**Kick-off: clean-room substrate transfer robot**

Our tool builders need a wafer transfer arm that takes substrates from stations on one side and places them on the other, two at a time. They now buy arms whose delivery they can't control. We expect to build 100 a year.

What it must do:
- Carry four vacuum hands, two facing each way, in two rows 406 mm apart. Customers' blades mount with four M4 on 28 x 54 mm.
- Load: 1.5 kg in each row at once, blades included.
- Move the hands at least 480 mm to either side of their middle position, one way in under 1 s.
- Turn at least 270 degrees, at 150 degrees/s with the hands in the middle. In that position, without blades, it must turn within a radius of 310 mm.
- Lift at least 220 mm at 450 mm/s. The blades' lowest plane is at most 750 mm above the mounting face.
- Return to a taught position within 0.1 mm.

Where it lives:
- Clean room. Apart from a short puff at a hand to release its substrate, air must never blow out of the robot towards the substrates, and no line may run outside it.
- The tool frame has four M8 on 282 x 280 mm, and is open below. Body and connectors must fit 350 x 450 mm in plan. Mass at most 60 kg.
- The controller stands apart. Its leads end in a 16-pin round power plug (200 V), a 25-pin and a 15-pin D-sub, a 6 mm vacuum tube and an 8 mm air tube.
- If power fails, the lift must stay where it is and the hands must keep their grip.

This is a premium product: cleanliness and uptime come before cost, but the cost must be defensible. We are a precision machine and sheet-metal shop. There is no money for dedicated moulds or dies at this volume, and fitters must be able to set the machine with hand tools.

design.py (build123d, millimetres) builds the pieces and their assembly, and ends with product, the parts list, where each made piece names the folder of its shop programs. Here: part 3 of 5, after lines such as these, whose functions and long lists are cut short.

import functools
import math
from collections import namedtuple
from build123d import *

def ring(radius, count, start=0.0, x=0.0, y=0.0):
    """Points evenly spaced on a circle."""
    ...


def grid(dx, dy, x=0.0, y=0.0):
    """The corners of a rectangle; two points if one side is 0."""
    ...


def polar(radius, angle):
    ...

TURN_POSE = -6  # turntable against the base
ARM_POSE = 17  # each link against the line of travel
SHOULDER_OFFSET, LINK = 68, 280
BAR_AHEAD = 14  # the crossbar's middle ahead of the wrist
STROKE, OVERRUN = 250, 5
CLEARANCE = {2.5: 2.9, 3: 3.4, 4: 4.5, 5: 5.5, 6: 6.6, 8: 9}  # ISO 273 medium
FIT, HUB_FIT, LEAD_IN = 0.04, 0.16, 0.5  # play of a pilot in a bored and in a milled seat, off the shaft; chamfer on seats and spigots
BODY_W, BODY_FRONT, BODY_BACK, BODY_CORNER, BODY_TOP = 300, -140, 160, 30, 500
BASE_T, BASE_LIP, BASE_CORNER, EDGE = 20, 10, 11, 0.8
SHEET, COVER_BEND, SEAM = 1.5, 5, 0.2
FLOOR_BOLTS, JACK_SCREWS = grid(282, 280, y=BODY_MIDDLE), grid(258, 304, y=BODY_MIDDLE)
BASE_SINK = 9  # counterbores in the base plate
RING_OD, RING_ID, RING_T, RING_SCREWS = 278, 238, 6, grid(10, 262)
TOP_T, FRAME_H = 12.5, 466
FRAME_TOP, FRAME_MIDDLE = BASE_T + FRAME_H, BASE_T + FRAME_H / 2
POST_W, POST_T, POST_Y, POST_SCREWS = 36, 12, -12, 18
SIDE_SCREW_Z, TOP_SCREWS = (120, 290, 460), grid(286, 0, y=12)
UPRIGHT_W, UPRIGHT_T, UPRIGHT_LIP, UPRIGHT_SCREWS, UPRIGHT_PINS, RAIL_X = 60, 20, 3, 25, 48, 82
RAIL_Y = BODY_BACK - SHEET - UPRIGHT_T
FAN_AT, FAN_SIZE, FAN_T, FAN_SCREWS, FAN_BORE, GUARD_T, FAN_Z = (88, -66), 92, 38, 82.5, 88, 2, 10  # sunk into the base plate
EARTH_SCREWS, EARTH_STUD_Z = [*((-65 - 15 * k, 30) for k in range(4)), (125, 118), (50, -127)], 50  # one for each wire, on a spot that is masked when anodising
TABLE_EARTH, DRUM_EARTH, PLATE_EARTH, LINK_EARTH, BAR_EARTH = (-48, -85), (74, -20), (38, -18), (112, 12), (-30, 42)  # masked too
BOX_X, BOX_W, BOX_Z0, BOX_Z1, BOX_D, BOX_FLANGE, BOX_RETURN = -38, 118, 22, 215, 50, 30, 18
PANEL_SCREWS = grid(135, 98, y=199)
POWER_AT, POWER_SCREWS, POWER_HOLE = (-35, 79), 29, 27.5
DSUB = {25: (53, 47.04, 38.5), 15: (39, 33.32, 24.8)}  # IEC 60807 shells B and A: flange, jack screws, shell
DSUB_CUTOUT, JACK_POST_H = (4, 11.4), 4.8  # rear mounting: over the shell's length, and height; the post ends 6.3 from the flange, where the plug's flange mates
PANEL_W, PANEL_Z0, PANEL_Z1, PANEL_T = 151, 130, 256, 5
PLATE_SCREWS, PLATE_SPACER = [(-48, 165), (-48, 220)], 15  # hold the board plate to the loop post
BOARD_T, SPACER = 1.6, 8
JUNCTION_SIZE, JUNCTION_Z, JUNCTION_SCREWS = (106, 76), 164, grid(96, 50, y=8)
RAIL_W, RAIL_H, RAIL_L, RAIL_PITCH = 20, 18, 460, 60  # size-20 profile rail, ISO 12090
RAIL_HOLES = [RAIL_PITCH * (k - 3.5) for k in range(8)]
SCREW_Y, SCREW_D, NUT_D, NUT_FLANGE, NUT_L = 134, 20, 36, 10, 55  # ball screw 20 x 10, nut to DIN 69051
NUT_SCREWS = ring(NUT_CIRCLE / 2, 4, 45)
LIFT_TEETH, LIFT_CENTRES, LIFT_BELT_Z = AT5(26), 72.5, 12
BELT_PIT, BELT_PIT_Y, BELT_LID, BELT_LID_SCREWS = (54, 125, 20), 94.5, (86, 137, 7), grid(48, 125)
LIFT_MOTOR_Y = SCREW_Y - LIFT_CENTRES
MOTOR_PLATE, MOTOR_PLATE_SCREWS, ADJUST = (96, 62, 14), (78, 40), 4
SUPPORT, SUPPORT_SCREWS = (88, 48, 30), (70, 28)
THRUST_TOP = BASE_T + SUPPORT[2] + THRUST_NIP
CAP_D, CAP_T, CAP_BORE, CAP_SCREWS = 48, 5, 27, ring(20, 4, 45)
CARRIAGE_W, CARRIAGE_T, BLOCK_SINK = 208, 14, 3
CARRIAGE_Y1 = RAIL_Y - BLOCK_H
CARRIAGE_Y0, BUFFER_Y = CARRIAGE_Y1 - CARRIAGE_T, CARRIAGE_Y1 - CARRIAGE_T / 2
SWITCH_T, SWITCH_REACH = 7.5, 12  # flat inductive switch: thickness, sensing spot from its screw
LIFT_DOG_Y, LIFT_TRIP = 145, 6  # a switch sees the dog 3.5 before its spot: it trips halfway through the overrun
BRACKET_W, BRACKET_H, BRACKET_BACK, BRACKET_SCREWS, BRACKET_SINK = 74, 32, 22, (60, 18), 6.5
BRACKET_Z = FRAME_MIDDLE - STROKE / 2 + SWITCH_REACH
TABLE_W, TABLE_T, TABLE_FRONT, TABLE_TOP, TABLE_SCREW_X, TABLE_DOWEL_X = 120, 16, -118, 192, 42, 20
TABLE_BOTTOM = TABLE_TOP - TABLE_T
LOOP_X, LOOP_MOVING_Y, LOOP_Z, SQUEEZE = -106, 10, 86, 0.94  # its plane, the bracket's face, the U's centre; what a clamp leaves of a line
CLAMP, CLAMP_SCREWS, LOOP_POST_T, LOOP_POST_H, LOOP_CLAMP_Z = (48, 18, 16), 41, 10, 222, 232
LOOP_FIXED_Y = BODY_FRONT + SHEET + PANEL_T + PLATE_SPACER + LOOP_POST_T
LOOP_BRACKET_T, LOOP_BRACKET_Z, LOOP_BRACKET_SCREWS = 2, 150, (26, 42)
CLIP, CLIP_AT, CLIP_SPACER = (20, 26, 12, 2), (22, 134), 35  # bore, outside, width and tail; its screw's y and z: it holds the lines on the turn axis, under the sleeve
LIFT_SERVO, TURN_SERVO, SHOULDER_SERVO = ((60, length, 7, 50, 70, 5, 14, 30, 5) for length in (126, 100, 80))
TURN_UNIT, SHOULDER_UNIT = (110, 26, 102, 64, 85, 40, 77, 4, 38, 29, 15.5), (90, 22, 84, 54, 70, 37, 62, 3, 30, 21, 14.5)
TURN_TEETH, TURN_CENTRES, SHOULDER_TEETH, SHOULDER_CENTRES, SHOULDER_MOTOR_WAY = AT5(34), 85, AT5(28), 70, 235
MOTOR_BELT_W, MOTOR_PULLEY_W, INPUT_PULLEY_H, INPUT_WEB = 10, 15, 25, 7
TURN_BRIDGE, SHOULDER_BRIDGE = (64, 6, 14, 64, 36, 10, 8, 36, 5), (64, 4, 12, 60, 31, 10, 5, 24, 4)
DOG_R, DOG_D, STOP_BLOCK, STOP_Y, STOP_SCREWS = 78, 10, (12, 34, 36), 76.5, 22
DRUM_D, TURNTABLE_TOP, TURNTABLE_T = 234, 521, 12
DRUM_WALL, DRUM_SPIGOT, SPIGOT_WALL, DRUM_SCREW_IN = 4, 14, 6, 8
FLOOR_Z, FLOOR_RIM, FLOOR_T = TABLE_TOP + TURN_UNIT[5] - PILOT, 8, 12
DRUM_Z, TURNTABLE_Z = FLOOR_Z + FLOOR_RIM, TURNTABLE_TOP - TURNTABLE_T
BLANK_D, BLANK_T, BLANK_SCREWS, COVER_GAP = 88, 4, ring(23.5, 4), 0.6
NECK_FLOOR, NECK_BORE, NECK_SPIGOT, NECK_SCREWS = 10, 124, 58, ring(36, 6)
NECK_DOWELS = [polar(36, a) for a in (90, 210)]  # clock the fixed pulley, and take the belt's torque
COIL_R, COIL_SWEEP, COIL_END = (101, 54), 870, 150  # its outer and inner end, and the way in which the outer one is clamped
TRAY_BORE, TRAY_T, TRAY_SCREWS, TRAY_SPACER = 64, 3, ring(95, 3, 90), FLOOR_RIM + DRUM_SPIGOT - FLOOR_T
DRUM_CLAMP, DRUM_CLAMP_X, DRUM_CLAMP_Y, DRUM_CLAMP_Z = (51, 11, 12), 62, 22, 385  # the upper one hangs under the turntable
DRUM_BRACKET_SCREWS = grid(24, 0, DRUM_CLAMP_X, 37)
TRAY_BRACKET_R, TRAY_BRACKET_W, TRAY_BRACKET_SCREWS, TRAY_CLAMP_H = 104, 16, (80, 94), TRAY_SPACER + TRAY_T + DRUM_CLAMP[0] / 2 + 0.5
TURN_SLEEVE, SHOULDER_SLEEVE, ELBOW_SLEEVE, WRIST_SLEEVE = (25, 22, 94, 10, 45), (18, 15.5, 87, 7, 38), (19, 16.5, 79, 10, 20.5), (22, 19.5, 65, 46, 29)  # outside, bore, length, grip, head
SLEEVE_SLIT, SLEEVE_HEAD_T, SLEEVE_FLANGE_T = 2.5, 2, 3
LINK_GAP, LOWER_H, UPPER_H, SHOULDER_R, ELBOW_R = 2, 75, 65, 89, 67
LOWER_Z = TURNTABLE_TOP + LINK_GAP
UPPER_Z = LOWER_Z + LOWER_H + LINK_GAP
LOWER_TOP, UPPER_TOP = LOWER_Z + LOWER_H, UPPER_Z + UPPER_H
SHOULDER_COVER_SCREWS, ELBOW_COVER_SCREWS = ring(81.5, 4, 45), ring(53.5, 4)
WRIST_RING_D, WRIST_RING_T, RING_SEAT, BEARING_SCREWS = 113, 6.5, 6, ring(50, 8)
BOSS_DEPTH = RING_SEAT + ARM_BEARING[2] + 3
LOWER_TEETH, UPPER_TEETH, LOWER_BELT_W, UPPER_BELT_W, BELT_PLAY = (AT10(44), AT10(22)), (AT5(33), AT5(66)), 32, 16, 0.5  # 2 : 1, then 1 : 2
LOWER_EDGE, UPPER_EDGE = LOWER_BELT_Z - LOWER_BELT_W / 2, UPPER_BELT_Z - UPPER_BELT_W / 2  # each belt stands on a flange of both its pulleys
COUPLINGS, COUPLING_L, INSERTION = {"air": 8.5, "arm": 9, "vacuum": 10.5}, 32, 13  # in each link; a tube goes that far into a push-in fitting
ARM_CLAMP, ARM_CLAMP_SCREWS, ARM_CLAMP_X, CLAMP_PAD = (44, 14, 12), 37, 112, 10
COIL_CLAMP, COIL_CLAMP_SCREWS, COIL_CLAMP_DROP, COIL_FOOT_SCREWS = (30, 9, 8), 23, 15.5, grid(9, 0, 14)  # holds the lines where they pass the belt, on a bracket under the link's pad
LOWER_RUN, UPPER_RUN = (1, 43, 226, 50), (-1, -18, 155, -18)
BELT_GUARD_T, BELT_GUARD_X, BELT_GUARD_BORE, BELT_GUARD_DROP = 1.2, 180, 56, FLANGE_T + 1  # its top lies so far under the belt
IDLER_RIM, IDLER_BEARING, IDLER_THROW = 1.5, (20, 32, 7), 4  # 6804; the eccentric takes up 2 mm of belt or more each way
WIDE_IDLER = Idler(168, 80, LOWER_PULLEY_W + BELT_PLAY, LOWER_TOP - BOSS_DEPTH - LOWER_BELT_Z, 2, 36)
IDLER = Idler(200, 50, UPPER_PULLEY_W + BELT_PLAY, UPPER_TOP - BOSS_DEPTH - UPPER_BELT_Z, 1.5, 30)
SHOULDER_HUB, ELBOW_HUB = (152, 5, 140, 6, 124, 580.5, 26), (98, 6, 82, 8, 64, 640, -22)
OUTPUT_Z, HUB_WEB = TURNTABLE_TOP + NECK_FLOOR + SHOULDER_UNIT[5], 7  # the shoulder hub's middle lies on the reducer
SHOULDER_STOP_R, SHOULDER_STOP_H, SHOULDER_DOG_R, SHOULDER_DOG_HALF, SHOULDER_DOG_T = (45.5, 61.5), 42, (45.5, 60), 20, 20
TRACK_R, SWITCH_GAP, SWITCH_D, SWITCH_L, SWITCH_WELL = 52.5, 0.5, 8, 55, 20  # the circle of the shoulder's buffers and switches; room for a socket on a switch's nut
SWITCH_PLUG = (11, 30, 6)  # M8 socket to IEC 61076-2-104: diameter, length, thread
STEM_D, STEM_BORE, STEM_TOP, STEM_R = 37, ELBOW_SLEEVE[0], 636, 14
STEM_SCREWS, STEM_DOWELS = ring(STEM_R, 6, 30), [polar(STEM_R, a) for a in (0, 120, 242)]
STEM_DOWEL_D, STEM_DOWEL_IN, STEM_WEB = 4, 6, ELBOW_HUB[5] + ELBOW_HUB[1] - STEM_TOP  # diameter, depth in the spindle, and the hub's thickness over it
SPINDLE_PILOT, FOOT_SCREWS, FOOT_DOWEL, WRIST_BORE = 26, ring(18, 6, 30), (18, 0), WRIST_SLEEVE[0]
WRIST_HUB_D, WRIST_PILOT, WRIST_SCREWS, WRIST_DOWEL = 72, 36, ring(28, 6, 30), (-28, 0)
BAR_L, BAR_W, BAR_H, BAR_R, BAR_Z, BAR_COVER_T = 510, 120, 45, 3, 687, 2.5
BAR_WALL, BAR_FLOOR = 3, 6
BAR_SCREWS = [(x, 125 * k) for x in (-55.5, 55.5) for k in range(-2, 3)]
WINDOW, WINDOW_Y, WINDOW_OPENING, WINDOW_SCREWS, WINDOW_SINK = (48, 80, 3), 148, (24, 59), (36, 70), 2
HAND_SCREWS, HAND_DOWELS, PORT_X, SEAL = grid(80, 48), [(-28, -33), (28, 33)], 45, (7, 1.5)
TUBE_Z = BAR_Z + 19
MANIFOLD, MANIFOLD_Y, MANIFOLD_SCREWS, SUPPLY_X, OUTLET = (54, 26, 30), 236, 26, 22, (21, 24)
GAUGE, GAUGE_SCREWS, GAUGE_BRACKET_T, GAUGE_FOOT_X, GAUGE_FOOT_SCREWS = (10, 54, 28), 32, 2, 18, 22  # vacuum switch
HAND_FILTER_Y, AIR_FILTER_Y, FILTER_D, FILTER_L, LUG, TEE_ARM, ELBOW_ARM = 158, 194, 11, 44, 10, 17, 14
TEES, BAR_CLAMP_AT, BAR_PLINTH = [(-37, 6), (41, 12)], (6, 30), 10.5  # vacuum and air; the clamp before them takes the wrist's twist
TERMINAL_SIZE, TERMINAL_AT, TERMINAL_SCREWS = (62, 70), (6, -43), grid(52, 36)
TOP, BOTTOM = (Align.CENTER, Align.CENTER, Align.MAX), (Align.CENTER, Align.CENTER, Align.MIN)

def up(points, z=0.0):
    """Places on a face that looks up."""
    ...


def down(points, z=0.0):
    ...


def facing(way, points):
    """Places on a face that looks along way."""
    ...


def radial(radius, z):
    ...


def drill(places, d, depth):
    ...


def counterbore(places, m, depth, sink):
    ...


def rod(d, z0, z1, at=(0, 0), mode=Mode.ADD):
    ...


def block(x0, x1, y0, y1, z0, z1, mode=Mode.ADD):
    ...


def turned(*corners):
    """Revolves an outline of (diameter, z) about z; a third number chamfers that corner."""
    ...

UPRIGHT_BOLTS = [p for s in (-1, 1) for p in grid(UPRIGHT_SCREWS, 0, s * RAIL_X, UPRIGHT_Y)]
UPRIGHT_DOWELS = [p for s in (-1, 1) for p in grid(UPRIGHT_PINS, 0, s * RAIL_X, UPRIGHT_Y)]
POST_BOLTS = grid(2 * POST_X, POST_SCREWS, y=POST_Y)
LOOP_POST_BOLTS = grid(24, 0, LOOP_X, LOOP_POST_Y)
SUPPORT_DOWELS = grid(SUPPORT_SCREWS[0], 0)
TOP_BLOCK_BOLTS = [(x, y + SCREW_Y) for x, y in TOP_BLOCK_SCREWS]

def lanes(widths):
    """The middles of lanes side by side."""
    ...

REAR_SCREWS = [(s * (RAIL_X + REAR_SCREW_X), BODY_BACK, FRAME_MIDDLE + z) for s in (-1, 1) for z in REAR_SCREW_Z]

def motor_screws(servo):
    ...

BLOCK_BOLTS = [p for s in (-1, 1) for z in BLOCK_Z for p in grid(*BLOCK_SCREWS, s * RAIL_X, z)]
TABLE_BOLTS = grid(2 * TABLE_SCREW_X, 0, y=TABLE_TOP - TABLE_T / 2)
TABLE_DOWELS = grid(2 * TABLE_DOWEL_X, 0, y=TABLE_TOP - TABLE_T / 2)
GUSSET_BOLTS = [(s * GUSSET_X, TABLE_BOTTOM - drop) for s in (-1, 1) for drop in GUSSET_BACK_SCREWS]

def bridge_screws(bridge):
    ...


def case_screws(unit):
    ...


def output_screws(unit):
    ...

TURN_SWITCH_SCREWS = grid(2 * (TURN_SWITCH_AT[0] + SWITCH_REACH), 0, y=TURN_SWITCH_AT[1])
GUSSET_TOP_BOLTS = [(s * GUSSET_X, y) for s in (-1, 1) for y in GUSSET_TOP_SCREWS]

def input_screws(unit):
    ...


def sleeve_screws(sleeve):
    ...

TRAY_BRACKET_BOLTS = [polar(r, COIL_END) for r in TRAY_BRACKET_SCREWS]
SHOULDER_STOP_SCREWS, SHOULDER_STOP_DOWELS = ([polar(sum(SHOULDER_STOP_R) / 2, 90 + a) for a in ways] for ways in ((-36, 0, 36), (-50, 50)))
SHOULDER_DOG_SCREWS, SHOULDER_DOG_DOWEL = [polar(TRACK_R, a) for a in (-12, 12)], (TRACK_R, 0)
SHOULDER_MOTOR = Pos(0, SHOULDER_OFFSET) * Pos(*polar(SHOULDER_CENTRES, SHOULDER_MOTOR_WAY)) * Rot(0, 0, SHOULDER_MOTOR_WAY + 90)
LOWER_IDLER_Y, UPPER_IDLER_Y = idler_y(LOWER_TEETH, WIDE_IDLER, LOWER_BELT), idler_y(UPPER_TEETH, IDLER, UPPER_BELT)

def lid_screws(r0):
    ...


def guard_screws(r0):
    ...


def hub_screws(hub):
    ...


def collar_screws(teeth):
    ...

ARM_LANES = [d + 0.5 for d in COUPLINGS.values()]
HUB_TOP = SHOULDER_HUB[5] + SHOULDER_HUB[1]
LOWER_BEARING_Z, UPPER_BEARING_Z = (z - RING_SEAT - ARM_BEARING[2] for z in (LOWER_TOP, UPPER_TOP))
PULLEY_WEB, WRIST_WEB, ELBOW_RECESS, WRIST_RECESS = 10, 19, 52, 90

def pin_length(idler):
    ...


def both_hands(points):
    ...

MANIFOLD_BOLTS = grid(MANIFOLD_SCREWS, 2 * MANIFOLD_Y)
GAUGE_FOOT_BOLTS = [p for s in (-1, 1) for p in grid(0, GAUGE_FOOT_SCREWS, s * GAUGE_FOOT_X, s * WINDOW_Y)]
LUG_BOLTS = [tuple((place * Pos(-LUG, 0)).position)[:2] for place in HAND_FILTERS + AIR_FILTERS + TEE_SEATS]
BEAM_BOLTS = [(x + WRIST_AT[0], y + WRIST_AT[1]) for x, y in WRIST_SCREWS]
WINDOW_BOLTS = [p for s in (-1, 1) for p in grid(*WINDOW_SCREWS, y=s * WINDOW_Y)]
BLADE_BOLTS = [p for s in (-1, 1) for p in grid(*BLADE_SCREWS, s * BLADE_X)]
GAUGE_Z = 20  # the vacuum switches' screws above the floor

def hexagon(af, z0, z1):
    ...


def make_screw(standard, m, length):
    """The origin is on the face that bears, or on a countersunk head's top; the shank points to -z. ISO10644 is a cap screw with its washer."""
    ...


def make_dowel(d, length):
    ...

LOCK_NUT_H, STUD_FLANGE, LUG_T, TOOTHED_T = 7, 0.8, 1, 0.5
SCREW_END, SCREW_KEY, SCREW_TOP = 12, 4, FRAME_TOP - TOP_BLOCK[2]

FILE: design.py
def make_reducer(unit):
    """A hollow strain-wave unit on z = 0: its case, its output in the crossed-roller bearing, and its input with the wave generator."""
    case_d, case_h, _, pilot, out_d, out_h, _, m, shaft, bore, reach = unit
    rollers = lambda d: [(d, 11), (d + 6, 14), (d, 17)]
    with BuildPart() as case:
        turned((shaft + 0.1, -5), (pilot - 0.02, -5, LEAD_IN), (pilot - 0.02, 0), (case_d, 0), (case_d, case_h, LEAD_IN), (out_d + 0.1, case_h), *rollers(out_d + 0.1)[::-1], (out_d + 0.1, 8), (shaft + 0.1, 8))
        drill(up(case_screws(unit), case_h), CLEARANCE[m], case_h)
    with BuildPart() as output:
        turned((shaft + 20.2, 8.2), (out_d, 8.2), *rollers(out_d), (out_d, case_h + 1), (out_d - 0.02, case_h + 1), (out_d - 0.02, out_h, 0.3), (shaft + 0.1, out_h), (shaft + 0.1, 18), (shaft + 20.2, 18))
        drill(up(output_screws(unit), out_h), m, m + 3)
    with BuildPart() as wave:
        turned((bore, -reach), (shaft - 0.02, -reach), (shaft - 0.02, -5), (shaft, -5), (shaft, 8.1), (shaft + 20, 8.1), (shaft + 20, 17.9), (shaft, 17.9), (shaft, out_h - 1), (bore, out_h - 1))
        drill(down(input_screws(unit), -reach), 3, 6)
    return case.part, output.part, wave.part


def make_flat_switch():
    with BuildPart() as part:
        block(-10, SWITCH_REACH + 6, -6, 6, 0, SWITCH_T)
        counterbore(up([(0, 0)], SWITCH_T), 3, SWITCH_T, 3.5)
    return part.part


SWITCH_Z = OUTPUT_Z + HUB_WEB - SHOULDER_DOG_T - SWITCH_GAP
SWITCH_STAND = SWITCH_Z - TURNTABLE_TOP


def make_barrel_switch():
    """Its face is z = 0 and looks up. It is screwed in from below to a gauge on the reducer's output, and locked under the neck's floor; then its plug goes on.
    With the arm on and the turntable lifted, a new one is run in until it touches the dog, and backed off half a turn."""
    with BuildPart() as part:
        rod(SWITCH_D, -SWITCH_L, 0)
        hexagon(13, -SWITCH_STAND - 4, -SWITCH_STAND)
    return part.part


def make_switch_plug():
    """Is moulded on its lead; z = 0 is the switch's tail."""
    d, length, thread = SWITCH_PLUG
    with BuildPart() as part:
        turned((2.7, thread - length), (5, thread - length), (d - 2, 10 + thread - length), (d - 2, -4), (d, -4), (d, thread, LEAD_IN), (SWITCH_D, thread), (SWITCH_D, 0), (2.7, 0))
    return part.part


def make_bundle_clip():
    """A cushioned P-clip round z, with its tail on +x."""
    bore, d, w, tail = CLIP
    with BuildPart() as part:
        Cylinder(d / 2, w)
        block(d / 2 - tail, d / 2, 0, CLIP_AT[0] + w / 2, -w / 2, w / 2)
        Cylinder(bore / 2, w, mode=Mode.SUBTRACT)
        drill(facing((1, 0, 0), [(d / 2, CLIP_AT[0], 0)]), CLEARANCE[4], tail)
    return part.part


def make_fan():
    with BuildPart() as part:
        with BuildSketch():
            RectangleRounded(FAN_SIZE, FAN_SIZE, 4)
            Circle(FAN_BORE / 2, mode=Mode.SUBTRACT)
        extrude(amount=FAN_T)
        rod(40, 0, FAN_T - 3)
        for turn in (0, 90):
            Box(FAN_SIZE - 2, 4, 3, rotation=(0, 0, turn), align=BOTTOM)
        with Locations(*[Rot(0, 0, 360 / 7 * k) * Pos(30, 0, FAN_T / 2) * Rot(40, 0, 0) for k in range(7)]):
            Box(24, 24, 1.5)
        drill(up(grid(FAN_SCREWS, FAN_SCREWS), FAN_T), CLEARANCE[4], FAN_T)
    return part.part


def make_fan_guard():
    eyes = grid(FAN_SCREWS, FAN_SCREWS)
    with BuildPart() as part:
        with BuildSketch():
            for r in range(FAN_BORE // 2 - 6, 0, -8):
                Circle(r + 0.8)
                Circle(r - 0.8, mode=Mode.SUBTRACT)
            for turn in (45, -45):
                Rectangle(math.dist(eyes[0], eyes[3]), 2, rotation=turn)
            with Locations(*eyes):
                Circle(4.5)
                Circle(CLEARANCE[4] / 2, mode=Mode.SUBTRACT)
        extrude(amount=GUARD_T)
    return part.part


def make_coupling(name, line):
    """A straight push-in union, or a round plug in its socket, for a line of that diameter; it lies along z, about the origin."""
    d, end = COUPLINGS[name], COUPLING_L / 2
    with BuildPart() as part:
        turned((line + 0.2, -end), (d, -end, LEAD_IN), (d, end, LEAD_IN), (line + 0.2, end))
    return part.part


def make_power_connector():
    """A round flange receptacle; z = 0 is the outside of the panel."""
    with BuildPart() as part:
        with BuildSketch():
            RectangleRounded(37, 37, 4)
        extrude(amount=3)
        turned((0, -15), (27, -15), (27, 3), (31, 3), (31, 10), (33, 11), (33, 13), (31.5, 13), (31.5, 15), (33, 15), (33, 17), (31.5, 17), (31.5, 19), (33, 19), (33, 22, LEAD_IN), (28, 22), (28, 9), (0, 9))
        with Locations((0, 0, 3)), PolarLocations(16, 4):  # ribs on the shell
            Box(2.5, 3, 15, align=BOTTOM)
        with Locations(*up(ring(10, 10) + ring(4.5, 6), 9)):
            Cylinder(0.8, 8, align=BOTTOM)
        drill(up(grid(POWER_SCREWS, POWER_SCREWS), 3), CLEARANCE[3], 3)
    return part.part


def make_dsub(pins):
    """A D-sub receptacle behind the panel, whose outside is z = 0."""
    flange, posts, shell = DSUB[pins]
    with BuildPart() as part:
        block(-flange / 2, flange / 2, -6.25, 6.25, -SHEET - 4, -SHEET)
        with BuildSketch(Plane.XY.offset(-12)) as mouth:
            Trapezoid(shell, 8.3, 80, rotation=180)
            fillet(mouth.vertices(), 2.5)
        extrude(amount=16.5)
        rows = [((k - (n - 1) / 2) * 2.77, y) for n, y in ((pins // 2 + 1, 1.42), (pins // 2, -1.42)) for k in range(n)]
        drill(up(rows, 4.5), 1.2, 4)
        drill(up(grid(posts, 0), -SHEET), 3, 4)
    return part.part


def make_jack_post():
    with BuildPart() as part:
        rod(3, -SHEET - 4, 0)
        hexagon(5, 0, JACK_POST_H)
        rod(2.5, 0.8, JACK_POST_H, mode=Mode.SUBTRACT)
    return part.part


BULKHEAD_TAIL = 16  # inside the box


def make_bulkhead(thread, af, length, tube):
    """A push-in bulkhead union; z = 0 is the outside of the panel."""
    with BuildPart() as part:
        turned((tube, -BULKHEAD_TAIL), (thread, -BULKHEAD_TAIL), (thread, length - 4), (thread - 2, length - 4), (thread - 2, length - 2), (thread + 0.5, length - 2), (thread + 0.5, length, LEAD_IN), (tube, length))
        hexagon(af, 0, 0.4 * thread)
        rod(tube, -BULKHEAD_TAIL, length, mode=Mode.SUBTRACT)
    return part.part


PORT_H = TUBE_Z - BAR_Z - BAR_FLOOR  # tubes above the crossbar's floor


def make_manifold():
    """Two stations, each with a self-holding vacuum valve behind a check valve, and a normally closed release valve with a throttle:
    grip, puff or shut. All ports are on -y: vacuum (6 mm) at -x, air (4 mm) at +x, the switches between, and the outlets above."""
    w, d, h = MANIFOLD
    port = lambda x, z, tube: drill(facing((0, -1, 0), [(x, -d / 2, z)]), tube + 0.2, INSERTION)
    with BuildPart() as part:
        Box(w, d, h, align=BOTTOM)
        block(-0.3, 0.3, -d, d, h - 10, h, Mode.SUBTRACT)
        for s, tube in ((-1, 6), (1, 4)):
            port(s * SUPPLY_X, PORT_H, tube)
            port(s * (GAUGE[0] + GAUGE_BRACKET_T) / 2, PORT_H, 4)
            port(s * OUTLET[0], OUTLET[1], 4)
        drill(up(grid(MANIFOLD_SCREWS, 0), h), CLEARANCE[3], h)
    return part.part


def make_vacuum_switch():
    """Its display looks up, and its port is on +y; z = 0 is the line of its screws."""
    w, length, h = GAUGE
    with BuildPart() as part:
        block(-w / 2, w / 2, -length / 2, length / 2, 15 - h, 15)
        block(-3.5, 3.5, -20, 6, 14.5, 15, Mode.SUBTRACT)
        drill(up([(0, 12), (0, 20)], 15), 4, 0.5)
        drill(facing((1, 0, 0), [(w / 2, s * GAUGE_SCREWS / 2, 0) for s in (-1, 1)]), CLEARANCE[3], w)
        drill(facing((0, 1, 0), [(0, length / 2, PORT_H - GAUGE_Z)]), 4.2, INSERTION)
    return part.part


def inline_fitting(d, length, tube, branch):
    """A body along y on a foot, whose lug lies on -x."""
    with BuildPart() as part:
        with Locations((0, 0, PORT_H)):
            Cylinder(d / 2, length, rotation=(90, 0, 0))
            if branch:
                Cylinder(d / 2 - 0.5, branch, rotation=(0, 90, 0), align=BOTTOM)
        block(-3, 3, -4, 4, 0, PORT_H)
        block(-LUG - 3.5, 0, -4, 4, 0, 3)
        drill(up([(-LUG, 0)], 3), CLEARANCE[3], 3)
        drill(facing((0, 1, 0), [(0, length / 2, PORT_H)]), tube + 0.2, length)
        if branch:
            drill(facing((1, 0, 0), [(branch, 0, PORT_H)]), tube + 0.2, branch)
    return part.part


def make_elbow_fitting():
    """A swivel push-in elbow, M5; its port is on -x."""
    with BuildPart() as part:
        rod(5, -4, 0)
        hexagon(8, 0, 5)
        rod(7, 5, PORT_H + 4.5)
        with Locations((0, 0, PORT_H)):
            Cylinder(4, ELBOW_ARM, rotation=(0, -90, 0), align=BOTTOM)
        rod(2.5, -4, PORT_H, mode=Mode.SUBTRACT)
        drill(facing((-1, 0, 0), [(-ELBOW_ARM, 0, PORT_H)]), 4.2, ELBOW_ARM + 1)
    return part.part


DRUM = Rot(0, 0, TURN_POSE)
SHOULDER = DRUM * Pos(0, SHOULDER_OFFSET)
LOWER = SHOULDER * Rot(0, 0, 180 + ARM_POSE)
ELBOW = LOWER * Pos(LINK, 0)
UPPER = ELBOW * Rot(0, 0, -2 * ARM_POSE)
WRIST_SEAT = UPPER * Pos(LINK, 0)
WRIST = WRIST_SEAT * Rot(0, 0, ARM_POSE - 180)
BAR = WRIST * Pos(-BAR_AHEAD, -SHOULDER_OFFSET)
BOX = Pos(BOX_X, BODY_FRONT)
PANEL = BOX * Pos(0, -BOX_D) * Rot(90, 0, 0)  # on the box's face: y is the height, z points out
LIFT_DRIVE, TURN_DRIVE, SHOULDER_DRIVE = Pos(0, SCREW_Y) * Rot(0, 0, -90), Rot(0, 0, -90), SHOULDER * Rot(0, 0, SHOULDER_MOTOR_WAY)  # +x runs to the motor
NECK_Z, BAR_FLOOR_Z, BAR_TOP = TURNTABLE_TOP + NECK_FLOOR, BAR_Z + BAR_FLOOR, BAR_Z + BAR_H
LIFT_MOTOR_Z, TURN_MOTOR_Z, SHOULDER_MOTOR_Z = BASE_T + MOTOR_PLATE[2], TABLE_BOTTOM - TURN_BRIDGE[4], TURNTABLE_Z - SHOULDER_BRIDGE[4]
TURN_INPUT_Z, SHOULDER_INPUT_Z = TABLE_TOP - TURN_UNIT[10], NECK_Z - SHOULDER_UNIT[10]
TURN_BELT_Z, SHOULDER_BELT_Z = (z - INPUT_PULLEY_H + MOTOR_PULLEY_W / 2 for z in (TURN_INPUT_Z, SHOULDER_INPUT_Z))
LIFT_MOTOR = Pos(0, LIFT_MOTOR_Y, LIFT_MOTOR_Z) * Rot(0, 180, 0)
TURN_MOTOR = Pos(0, -TURN_CENTRES, TURN_MOTOR_Z) * Rot(0, 0, -90)
ARM_MOTOR = DRUM * SHOULDER_MOTOR * Pos(0, 0, SHOULDER_MOTOR_Z) * Rot(0, 0, 90)
GUIDES = [Pos(RAIL_X, RAIL_Y, FRAME_MIDDLE), Pos(-RAIL_X, RAIL_Y, FRAME_MIDDLE) * Rot(0, 180, 0)]
IDLERS = [frame * Pos(x, y, top - BOSS_DEPTH) * Rot(0, 180, 0) for frame, x, y, top in ((LOWER, WIDE_IDLER.x, LOWER_IDLER_Y, LOWER_TOP), (UPPER, IDLER.x, UPPER_IDLER_Y, UPPER_TOP))]  # z points down from the pad
RUNS = ((LOWER, LOWER_TOP, LOWER_RUN), (UPPER, UPPER_TOP, UPPER_RUN))
ARM_CLAMPS = [frame * Location(Plane((ARM_CLAMP_X, y, top - CLAMP_PAD), x_dir=(0, side, 0), z_dir=(0, 0, -1))) for frame, top, (side, y, _, _) in RUNS]
COIL_BRACKETS = [frame * Pos(x, y, top - BOSS_DEPTH) for frame, top, (_, _, x, y) in RUNS]
COIL_CLAMPS = [*(bracket * Location(Plane((0, 0, -COIL_CLAMP_DROP), x_dir=(0, run[0], 0), z_dir=(-1, 0, 0))) for bracket, (_, _, run) in zip(COIL_BRACKETS, RUNS)),
               BAR * Pos(*BAR_CLAMP_AT, BAR_FLOOR_Z + BAR_PLINTH) * Rot(0, 0, 180)]
BELT_GUARDS = [frame * Pos(0, 0, edge - BELT_GUARD_DROP - BELT_GUARD_T) for frame, edge in ((LOWER, LOWER_EDGE), (UPPER, UPPER_EDGE))]
COUPLING_SEATS = {name: [clamp * Pos(x, 0, d / 2) * Rot(90, 0, 0) for clamp in ARM_CLAMPS] for (name, d), x in zip(COUPLINGS.items(), lanes(ARM_LANES))}
EARTH_STUDS = [*(BOX * Pos(x, -BOX_D / 2, BOX_Z0 + SHEET) for x in (-44, -26)),  # two in the box, then the front cover and the rear cover
               *(facing((-s, 0, 0), [(s * (BODY_W / 2 - SHEET), y, EARTH_STUD_Z)])[0] for s, y in ((-1, -55), (1, 35)))]

PULLEYS = [LIFT_DRIVE * Pos(0, 0, LIFT_BELT_Z), LIFT_DRIVE * Pos(LIFT_CENTRES, 0, LIFT_BELT_Z),
           TURN_DRIVE * Pos(TURN_CENTRES, 0, TURN_BELT_Z) * Rot(0, 0, -90), SHOULDER_DRIVE * Pos(SHOULDER_CENTRES, 0, SHOULDER_BELT_Z) * Rot(0, 0, -90)]
LIFT_SWITCHES = [Location(Plane((UPRIGHT_W / 2 - RAIL_X, LIFT_DOG_Y, FRAME_MIDDLE + s * (STROKE / 2 + LIFT_TRIP)), x_dir=(0, 0, 1), z_dir=(1, 0, 0))) for s in (-1, 1)]
TURN_SWITCHES = [Pos(x, y, TABLE_TOP) * Rot(0, 0, 180 * (x > 0)) for x, y in TURN_SWITCH_SCREWS]
CLAMPS = [Pos(LOOP_X, LOOP_FIXED_Y, LOOP_CLAMP_Z) * Rot(-90, 0, 0), Pos(LOOP_X, LOOP_MOVING_Y, LOOP_BRACKET_Z) * Rot(90, 0, 0)]
FLOOR_TOP = FLOOR_Z + FLOOR_T
TRAY_BRACKET, TRAY_TOP = DRUM * Pos(0, 0, FLOOR_TOP) * Rot(0, 0, COIL_END), FLOOR_TOP + TRAY_SPACER + TRAY_T
DRUM_CLAMPS = [TRAY_BRACKET * Location(Plane((TRAY_BRACKET_R, 0, TRAY_CLAMP_H), x_dir=(0, 0, 1), z_dir=(-1, 0, 0))), DRUM * Pos(DRUM_CLAMP_X, DRUM_CLAMP_Y, DRUM_CLAMP_Z) * Rot(90, 0, 0)]
JUNCTION = BOX * Pos(0, SHEET - SPACER, JUNCTION_Z) * Rot(90, 0, 0)
TERMINAL = BAR * Pos(*TERMINAL_AT, BAR_FLOOR_Z + SPACER)
EARTH_POINTS = [*up(EARTH_SCREWS, BASE_T), *up([TABLE_EARTH], TABLE_TOP), DRUM * down([DRUM_EARTH], TURNTABLE_Z)[0], JUNCTION * down([PLATE_EARTH], -SPACER - PANEL_T)[0],
                *(frame * down([LINK_EARTH], top - CLAMP_PAD)[0] for frame, top, _ in RUNS), BAR * Pos(*BAR_EARTH, BAR_FLOOR_Z)]  # the last three drain the arm
HALVES = [BAR * Rot(0, 0, 180), BAR]  # the crossbar's near and far half; +y runs outward


def within(frame, places):
    return [frame * p for p in places]


def lifted(places, z):
    return [p * Pos(0, 0, z) for p in places]


def on_carriage(points, way):
    """Places on the carriage plate's front (-1) or back (1)."""
    return facing((0, way, 0), [(x, CARRIAGE_Y1 if way > 0 else CARRIAGE_Y0, z) for x, z in points])


# name: standard, thread, length, places. Those in the drives and the arm go in with a low-outgassing thread lock.
SCREWS = {
    "Rail screw": ("ISO4762", 5, 20, [g * p for g in GUIDES for p in facing((0, -1, 0), [(0, 8.5 - RAIL_H, z) for z in RAIL_HOLES])]),
    "Upright foot screw": ("ISO4762", 8, 25, down(UPRIGHT_BOLTS, BASE_SINK)),
    "Upright head screw": ("ISO4762", 8, 20, up(UPRIGHT_BOLTS, FRAME_TOP + TOP_T - 8.5)),
    "Post foot screw": ("ISO4762", 5, 20, down(POST_BOLTS + LOOP_POST_BOLTS, BASE_SINK)),
    "Post head screw": ("ISO4762", 5, 16, up(POST_BOLTS + TOP_BLOCK_BOLTS, FRAME_TOP + TOP_T - 5.5)),
    "Levelling screw": ("ISO4762", 6, 40, up(JACK_SCREWS, 40)),
    "Support screw": ("ISO4762", 6, 25, down(grid(*SUPPORT_SCREWS, y=SCREW_Y), BASE_SINK)),
    "Cap screw": ("ISO4762", 4, 12, within(Pos(0, SCREW_Y), up(CAP_SCREWS, THRUST_TOP + CAP_T))),
    "Motor plate screw": ("ISO10644", 5, 25, up(grid(*MOTOR_PLATE_SCREWS, y=LIFT_MOTOR_Y), LIFT_MOTOR_Z)),
    "Motor screw": ("ISO4762", 5, 16, [m * p for m in (LIFT_MOTOR, TURN_MOTOR) for p in down(motor_screws(LIFT_SERVO), -LIFT_SERVO[2])]),
    "Set screw": ("ISO4026", 4, 8, [p * facing((0, 1, 0), [(0, d / 2 + 8, 0)])[0] for p, d in zip(PULLEYS, (SCREW_END, LIFT_SERVO[6], TURN_SERVO[6], SHOULDER_SERVO[6]))]),
    "Fan screw": ("ISO4762", 4, 50, up(grid(FAN_SCREWS, FAN_SCREWS, *FAN_AT), FAN_Z + GUARD_T + FAN_T)),
    "Belt lid screw": ("ISO7046", 3, 8, within(Pos(0, BELT_PIT_Y), down(BELT_LID_SCREWS))),
    "Earth screw": ("ISO7045", 4, 8, lifted(EARTH_POINTS[:-3], TOOTHED_T + LUG_T)),
    "Drain screw": ("ISO7045", 4, 6, lifted(EARTH_POINTS[-3:], TOOTHED_T + LUG_T)),
    "Board plate screw": ("ISO7046", 4, 30, within(PANEL, up(PLATE_SCREWS, -BOX_D - SHEET))),
    "Drum bracket screw": ("ISO4762", 4, 8, within(DRUM, down(DRUM_BRACKET_SCREWS, TURNTABLE_Z - LOOP_BRACKET_T))),
    "Lift switch screw": ("ISO4762", 3, 10, lifted(LIFT_SWITCHES, SWITCH_T - 3.5)),
    "Turn switch screw": ("ISO4762", 3, 25, lifted(TURN_SWITCHES, SWITCH_T - 3.5)),
    "Clamp screw": ("ISO4762", 3, 25, [c * p for c in CLAMPS for p in up(grid(CLAMP_SCREWS, 0), CLAMP[1])]),
    "Drum clamp screw": ("ISO7046", 3, 16, [c * p for c in DRUM_CLAMPS for p in up(grid(CLAMP_SCREWS, 0), DRUM_CLAMP[1])]),
    "Coil clamp screw": ("ISO4762", 3, 16, [c * p for c in COIL_CLAMPS for p in up(grid(COIL_CLAMP_SCREWS, 0), COIL_CLAMP[1])]),
    "Coil bracket screw": ("ISO4762", 3, 8, [b * p for b in COIL_BRACKETS for p in down(COIL_FOOT_SCREWS, -LOOP_BRACKET_T)]),
    "Guard screw": ("ISO7045", 3, 6, [g * p for g, r0 in zip(BELT_GUARDS, (SHOULDER_R, ELBOW_R)) for p in down(guard_screws(r0))]),
    "Clip screw": ("ISO4762", 4, 45, facing((-1, 0, 0), [(CLIP[1] / 2 - CLIP[3], *CLIP_AT)])),
    "Tray screw": ("ISO7046", 3, 20, within(DRUM, up(TRAY_SCREWS, TRAY_TOP))),
    "Tray bracket screw": ("ISO4762", 4, 8, within(DRUM, up(TRAY_BRACKET_BOLTS, FLOOR_TOP + LOOP_BRACKET_T))),
    "Sleeve screw": ("ISO7046", 3, 8, lifted(within(DRUM, up(sleeve_screws(TURN_SLEEVE), FLOOR_TOP)) + within(LOWER, up(sleeve_screws(SHOULDER_SLEEVE), OUTPUT_Z + HUB_WEB)), SLEEVE_FLANGE_T)),
    "Side screw": ("ISO7045", 4, 10, [p for s in (-1, 1) for p in facing((s, 0, 0), [(s * BODY_W / 2, POST_Y, z) for z in SIDE_SCREW_Z])] + facing((0, 1, 0), REAR_SCREWS)),
    "Top screw": ("ISO7380", 4, 10, up(TOP_SCREWS, BODY_TOP)),
    "Ring screw": ("ISO4762", 4, 10, up(RING_SCREWS, BODY_TOP + RING_T - 4)),
    "Panel screw": ("ISO7045", 4, 6, within(PANEL, up(PANEL_SCREWS, -BOX_D))),
    "Connector screw": ("ISO7045", 3, 8, within(PANEL, up(grid(POWER_SCREWS, POWER_SCREWS, *POWER_AT), 3))),
    "Junction screw": ("ISO7045", 3, 14, within(JUNCTION, up(JUNCTION_SCREWS, BOARD_T))),
    "Block screw": ("ISO4762", 5, 16, lifted(on_carriage(BLOCK_BOLTS, -1), -BLOCK_SINK)),
    "Nut screw": ("ISO4762", 6, 20, within(Pos(0, SCREW_Y), down(NUT_SCREWS, BRACKET_Z - BRACKET_H / 2 - NUT_FLANGE))),
    "Nut bracket screw": ("ISO4762", 6, 50, facing((0, 1, 0), [(x, SCREW_Y + BRACKET_BACK - BRACKET_SINK, z) for x, z in grid(*BRACKET_SCREWS, y=BRACKET_Z)])),
    "Table screw": ("ISO4762", 6, 25, on_carriage(TABLE_BOLTS, 1)),
    "Gusset screw": ("ISO4762", 5, 25, up(GUSSET_TOP_BOLTS, TABLE_TOP) + on_carriage(GUSSET_BOLTS, 1)),
    "Loop bracket screw": ("ISO4762", 4, 10, facing((-1, 0, 0), [(-TABLE_W / 2 - LOOP_BRACKET_T, y, LOOP_BRACKET_Z) for y in LOOP_BRACKET_SCREWS])),
    "Turn bridge screw": ("ISO10644", 5, 20, within(Pos(0, -TURN_CENTRES), down(bridge_screws(TURN_BRIDGE), TABLE_BOTTOM - TURN_BRIDGE[6]))),
    "Turn reducer screw": ("ISO4762", 4, 35, up(case_screws(TURN_UNIT), TABLE_TOP + TURN_UNIT[1])),
    "Turn stop screw": ("ISO4762", 6, 25, down(grid(0, STOP_SCREWS, y=STOP_Y), TABLE_BOTTOM)),
    "Input pulley screw": ("ISO4762", 3, 12, within(TURN_DRIVE, down(input_screws(TURN_UNIT), TURN_INPUT_Z - INPUT_WEB)) + within(SHOULDER_DRIVE, down(input_screws(SHOULDER_UNIT), SHOULDER_INPUT_Z - INPUT_WEB))),
    "Drum floor screw": ("ISO4762", 4, 16, within(DRUM, up(output_screws(TURN_UNIT), FLOOR_Z + FLOOR_T))),
    "Drum screw": ("ISO7046", 4, 10, within(DRUM, radial(DRUM_D / 2 - 0.1, DRUM_Z + DRUM_SCREW_IN) + radial(DRUM_D / 2 - 0.1, TURNTABLE_Z - DRUM_SCREW_IN))),
    "Blanking screw": ("ISO7046", 4, 12, within(DRUM * Pos(0, -SHOULDER_OFFSET), up(BLANK_SCREWS, TURNTABLE_TOP))),
    "Neck screw": ("ISO4762", 5, 16, within(SHOULDER, down(NECK_SCREWS, TURNTABLE_Z + 5.5))),
    "Shoulder reducer screw": ("ISO4762", 3, 30, within(SHOULDER, up(case_screws(SHOULDER_UNIT), NECK_Z + SHOULDER_UNIT[1]))),
    "Shoulder stop screw": ("ISO4762", 5, 45, within(SHOULDER, up(SHOULDER_STOP_SCREWS, NECK_Z + SHOULDER_STOP_H - 5.5))),
    "Shoulder dog screw": ("ISO4762", 5, 16, within(LOWER, up(SHOULDER_DOG_SCREWS, HUB_TOP - 5))),
    "Shoulder bridge screw": ("ISO10644", 4, 12, within(DRUM * SHOULDER_MOTOR, down(bridge_screws(SHOULDER_BRIDGE), TURNTABLE_Z - SHOULDER_BRIDGE[6]))),
    "Shoulder motor screw": ("ISO4762", 5, 16, within(ARM_MOTOR, down(motor_screws(SHOULDER_SERVO), -SHOULDER_SERVO[2]))),
    "Shoulder output screw": ("ISO4762", 3, 12, within(LOWER, up(output_screws(SHOULDER_UNIT), OUTPUT_Z + HUB_WEB))),
    "Shoulder hub screw": ("ISO10644", 4, 12, within(LOWER, up(hub_screws(SHOULDER_HUB), HUB_TOP))),
    "Elbow hub screw": ("ISO10644", 4, 14, within(UPPER, up(hub_screws(ELBOW_HUB), ELBOW_HUB[5] + ELBOW_HUB[1]))),
    "Stem screw": ("ISO4762", 4, 12, within(UPPER, up(STEM_SCREWS, ELBOW_HUB[5] + ELBOW_HUB[1] - 4))),
    "Bearing ring screw": ("ISO4762", 3, 10, within(ELBOW, up(BEARING_SCREWS, LOWER_TOP - 3)) + within(WRIST_SEAT, up(BEARING_SCREWS, UPPER_TOP - 3))),
    "Elbow pulley screw": ("ISO4762", 4, 16, within(UPPER, down(FOOT_SCREWS, LOWER_BEARING_Z - PULLEY_WEB))),
    "Wrist pulley screw": ("ISO10644", 4, 25, within(WRIST, down(FOOT_SCREWS, UPPER_BEARING_Z - WRIST_WEB))),
    "Wide idler screw": ("ISO10644", 8, 50, [IDLERS[0] * Pos(IDLER_THROW, 0, pin_length(WIDE_IDLER))]),
    "Idler screw": ("ISO10644", 8, 45, [IDLERS[1] * Pos(IDLER_THROW, 0, pin_length(IDLER))]),
    "Collar screw": ("ISO7046", 3, 8, within(LOWER, down(collar_screws(LOWER_TEETH[0]), LOWER_Z)) + within(UPPER, down(collar_screws(UPPER_TEETH[0]), UPPER_Z))),
    "Arm clamp screw": ("ISO4762", 3, 20, [c * p for c in ARM_CLAMPS for p in up(grid(ARM_CLAMP_SCREWS, 0), ARM_CLAMP[1])]),
    "Lid screw": ("ISO7046", 3, 8, within(LOWER, down(lid_screws(SHOULDER_R), LOWER_Z)) + within(UPPER, down(lid_screws(ELBOW_R), UPPER_Z))),
    "Cover screw": ("ISO7046", 3, 8, within(LOWER, up(SHOULDER_COVER_SCREWS, LOWER_TOP)) + within(UPPER, up(ELBOW_COVER_SCREWS, UPPER_TOP)) + within(BAR, up(BAR_SCREWS, BAR_TOP))),
    "Beam screw": ("ISO4762", 5, 16, within(BAR, up(BEAM_BOLTS + both_hands(HAND_SCREWS), BAR_FLOOR_Z))),
    "Blade screw": ("ISO4762", 4, 8, within(BAR, up(both_hands(BLADE_BOLTS), BAR_Z - 4))),
    "Window screw": ("ISO7045", 2.5, 4, within(BAR, up(WINDOW_BOLTS, BAR_TOP + WINDOW[2] - WINDOW_SINK))),
    "Manifold screw": ("ISO4762", 3, 35, within(BAR, up(MANIFOLD_BOLTS, BAR_FLOOR_Z + MANIFOLD[2]))),
    "Fitting screw": ("ISO4762", 3, 8, within(BAR, up(GAUGE_FOOT_BOLTS, BAR_FLOOR_Z + GAUGE_BRACKET_T) + up(LUG_BOLTS, BAR_FLOOR_Z + 3))),
    "Vacuum switch screw": ("ISO4762", 3, 25, within(BAR, facing((-1, 0, 0), [(-GAUGE[0] - GAUGE_BRACKET_T / 2, y, BAR_FLOOR_Z + GAUGE_Z) for s in (-1, 1) for _, y in grid(0, GAUGE_SCREWS, y=s * WINDOW_Y)]))),
    "Terminal screw": ("ISO7045", 3, 14, within(TERMINAL, up(TERMINAL_SCREWS, BOARD_T))),
}
# name: diameter, length, places of the end that goes in
DOWELS = {
    "Frame dowel": (6, 20, up(UPRIGHT_DOWELS, BASE_T - 10) + within(Pos(0, SCREW_Y), up(SUPPORT_DOWELS, BASE_T - 10)) + up(UPRIGHT_DOWELS, FRAME_TOP - 11)),
    "Table dowel": (6, 20, lifted(on_carriage(TABLE_DOWELS, 1), -CARRIAGE_T - 10)),
    "Lift dog": (5, 16, facing((-1, 0, 0), [(10 - BRACKET_W / 2, LIFT_DOG_Y, BRACKET_Z)])),
    "Turn dog": (DOG_D, 40, within(DRUM, down([(0, -DOG_R)], FLOOR_Z + FLOOR_T - 1))),
    "Stop dowel": (5, 16, within(SHOULDER, down(SHOULDER_STOP_DOWELS, NECK_Z + 8))),
    "Dog dowel": (5, 16, within(LOWER, up([SHOULDER_DOG_DOWEL], OUTPUT_Z + HUB_WEB - 8))),
    "Spindle dowel": (4, 12, within(UPPER, down([FOOT_DOWEL], LOWER_BEARING_Z + 6)) + within(WRIST, up([WRIST_DOWEL], BAR_Z - 6))),
    "Stem dowel": (STEM_DOWEL_D, 12, within(UPPER, up(STEM_DOWELS, STEM_TOP - STEM_DOWEL_IN))),
    "Neck dowel": (6, 16, within(SHOULDER, up(NECK_DOWELS, TURNTABLE_TOP - 8))),
    "Hand dowel": (4, 12, within(BAR, up(both_hands(HAND_DOWELS), BAR_Z - 6))),
}


def screws(name):
    *kind, places = SCREWS[name]
    return [place * make_screw(*kind) for place in places]


def dowels(name):
    *kind, places = DOWELS[name]
    return [place * make_dowel(*kind) for place in places]


# ================================================================ cables and tubes
def way(body, frame, *corners):
    """A stretch that moves with one body; a cable hangs free, to twist or roll, from one body's stretch to the next."""
    return body, [(frame * Pos(*p)).position for p in corners], None


def coil(body, frame, radii, heights, start, sweep):
    """Loose turns about z, which wind up and unwind with a joint like a clock spring."""
    at = lambda f: (frame * Pos(*polar(radii[0] + f * (radii[1] - radii[0]), start + f * sweep), heights[0] + f * (heights[1] - heights[0]))).position
    count = math.ceil(abs(sweep) / 45)
    parts = [k / count for k in range(count)]
    return body, [at(f) for f in parts], [(at(f + 0.001) - at(f - 0.001)).normalized() for f in parts]


def spiral(body, frame, radii, z, start, sweep, bend, spot, end_z):
    """A flat coil from its outer end inward; from its inner end the line turns in on that bend, to its spot in a hollow axis."""
    hand, end = math.copysign(1, sweep), start + sweep
    centre = Vector(*polar(radii[1] - bend, end))
    aim = Vector(*spot) - centre
    turn = hand * (hand * (math.degrees(math.atan2(aim.Y, aim.X) - hand * math.acos(bend / aim.length)) - end) % 360)
    x, y, _ = centre + Vector(*polar(bend, end + turn))
    return coil(body, frame, radii, (z, z), start, sweep), coil(body, frame * Pos(centre), (bend, bend), (z, z), end, turn), way(body, frame, (x, y, z), (*spot, z), (*spot, end_z))


def backward(ways):
    return [(body, points[::-1], headings and [-h for h in headings[::-1]]) for body, points, headings in ways[::-1]]


def cable(d, finish, *ways):
    """Bends at each corner on a little more than three diameters."""
    through = []
    for body, corners, headings in ways:
        if headings:
            marks = list(zip(corners, headings))
        else:
            legs = [(b - a).normalized() for a, b in zip(corners, corners[1:])]
            marks = [(corners[0], legs[0])]
            for corner, a, b in zip(corners[1:], legs, legs[1:]):
                reach = max(2.5, 3.15 * d * math.tan(math.radians(a.get_angle(b)) / 2))
                marks += [(corner - a * reach, a), (corner + b * reach, b)]
            marks += [(corners[-1], legs[-1])]
        through += [[body, [round(v, 2) for v in p], [round(v, 4) for v in heading]] for p, heading in marks]
    return {"d": d, "finish": finish, "through": through}
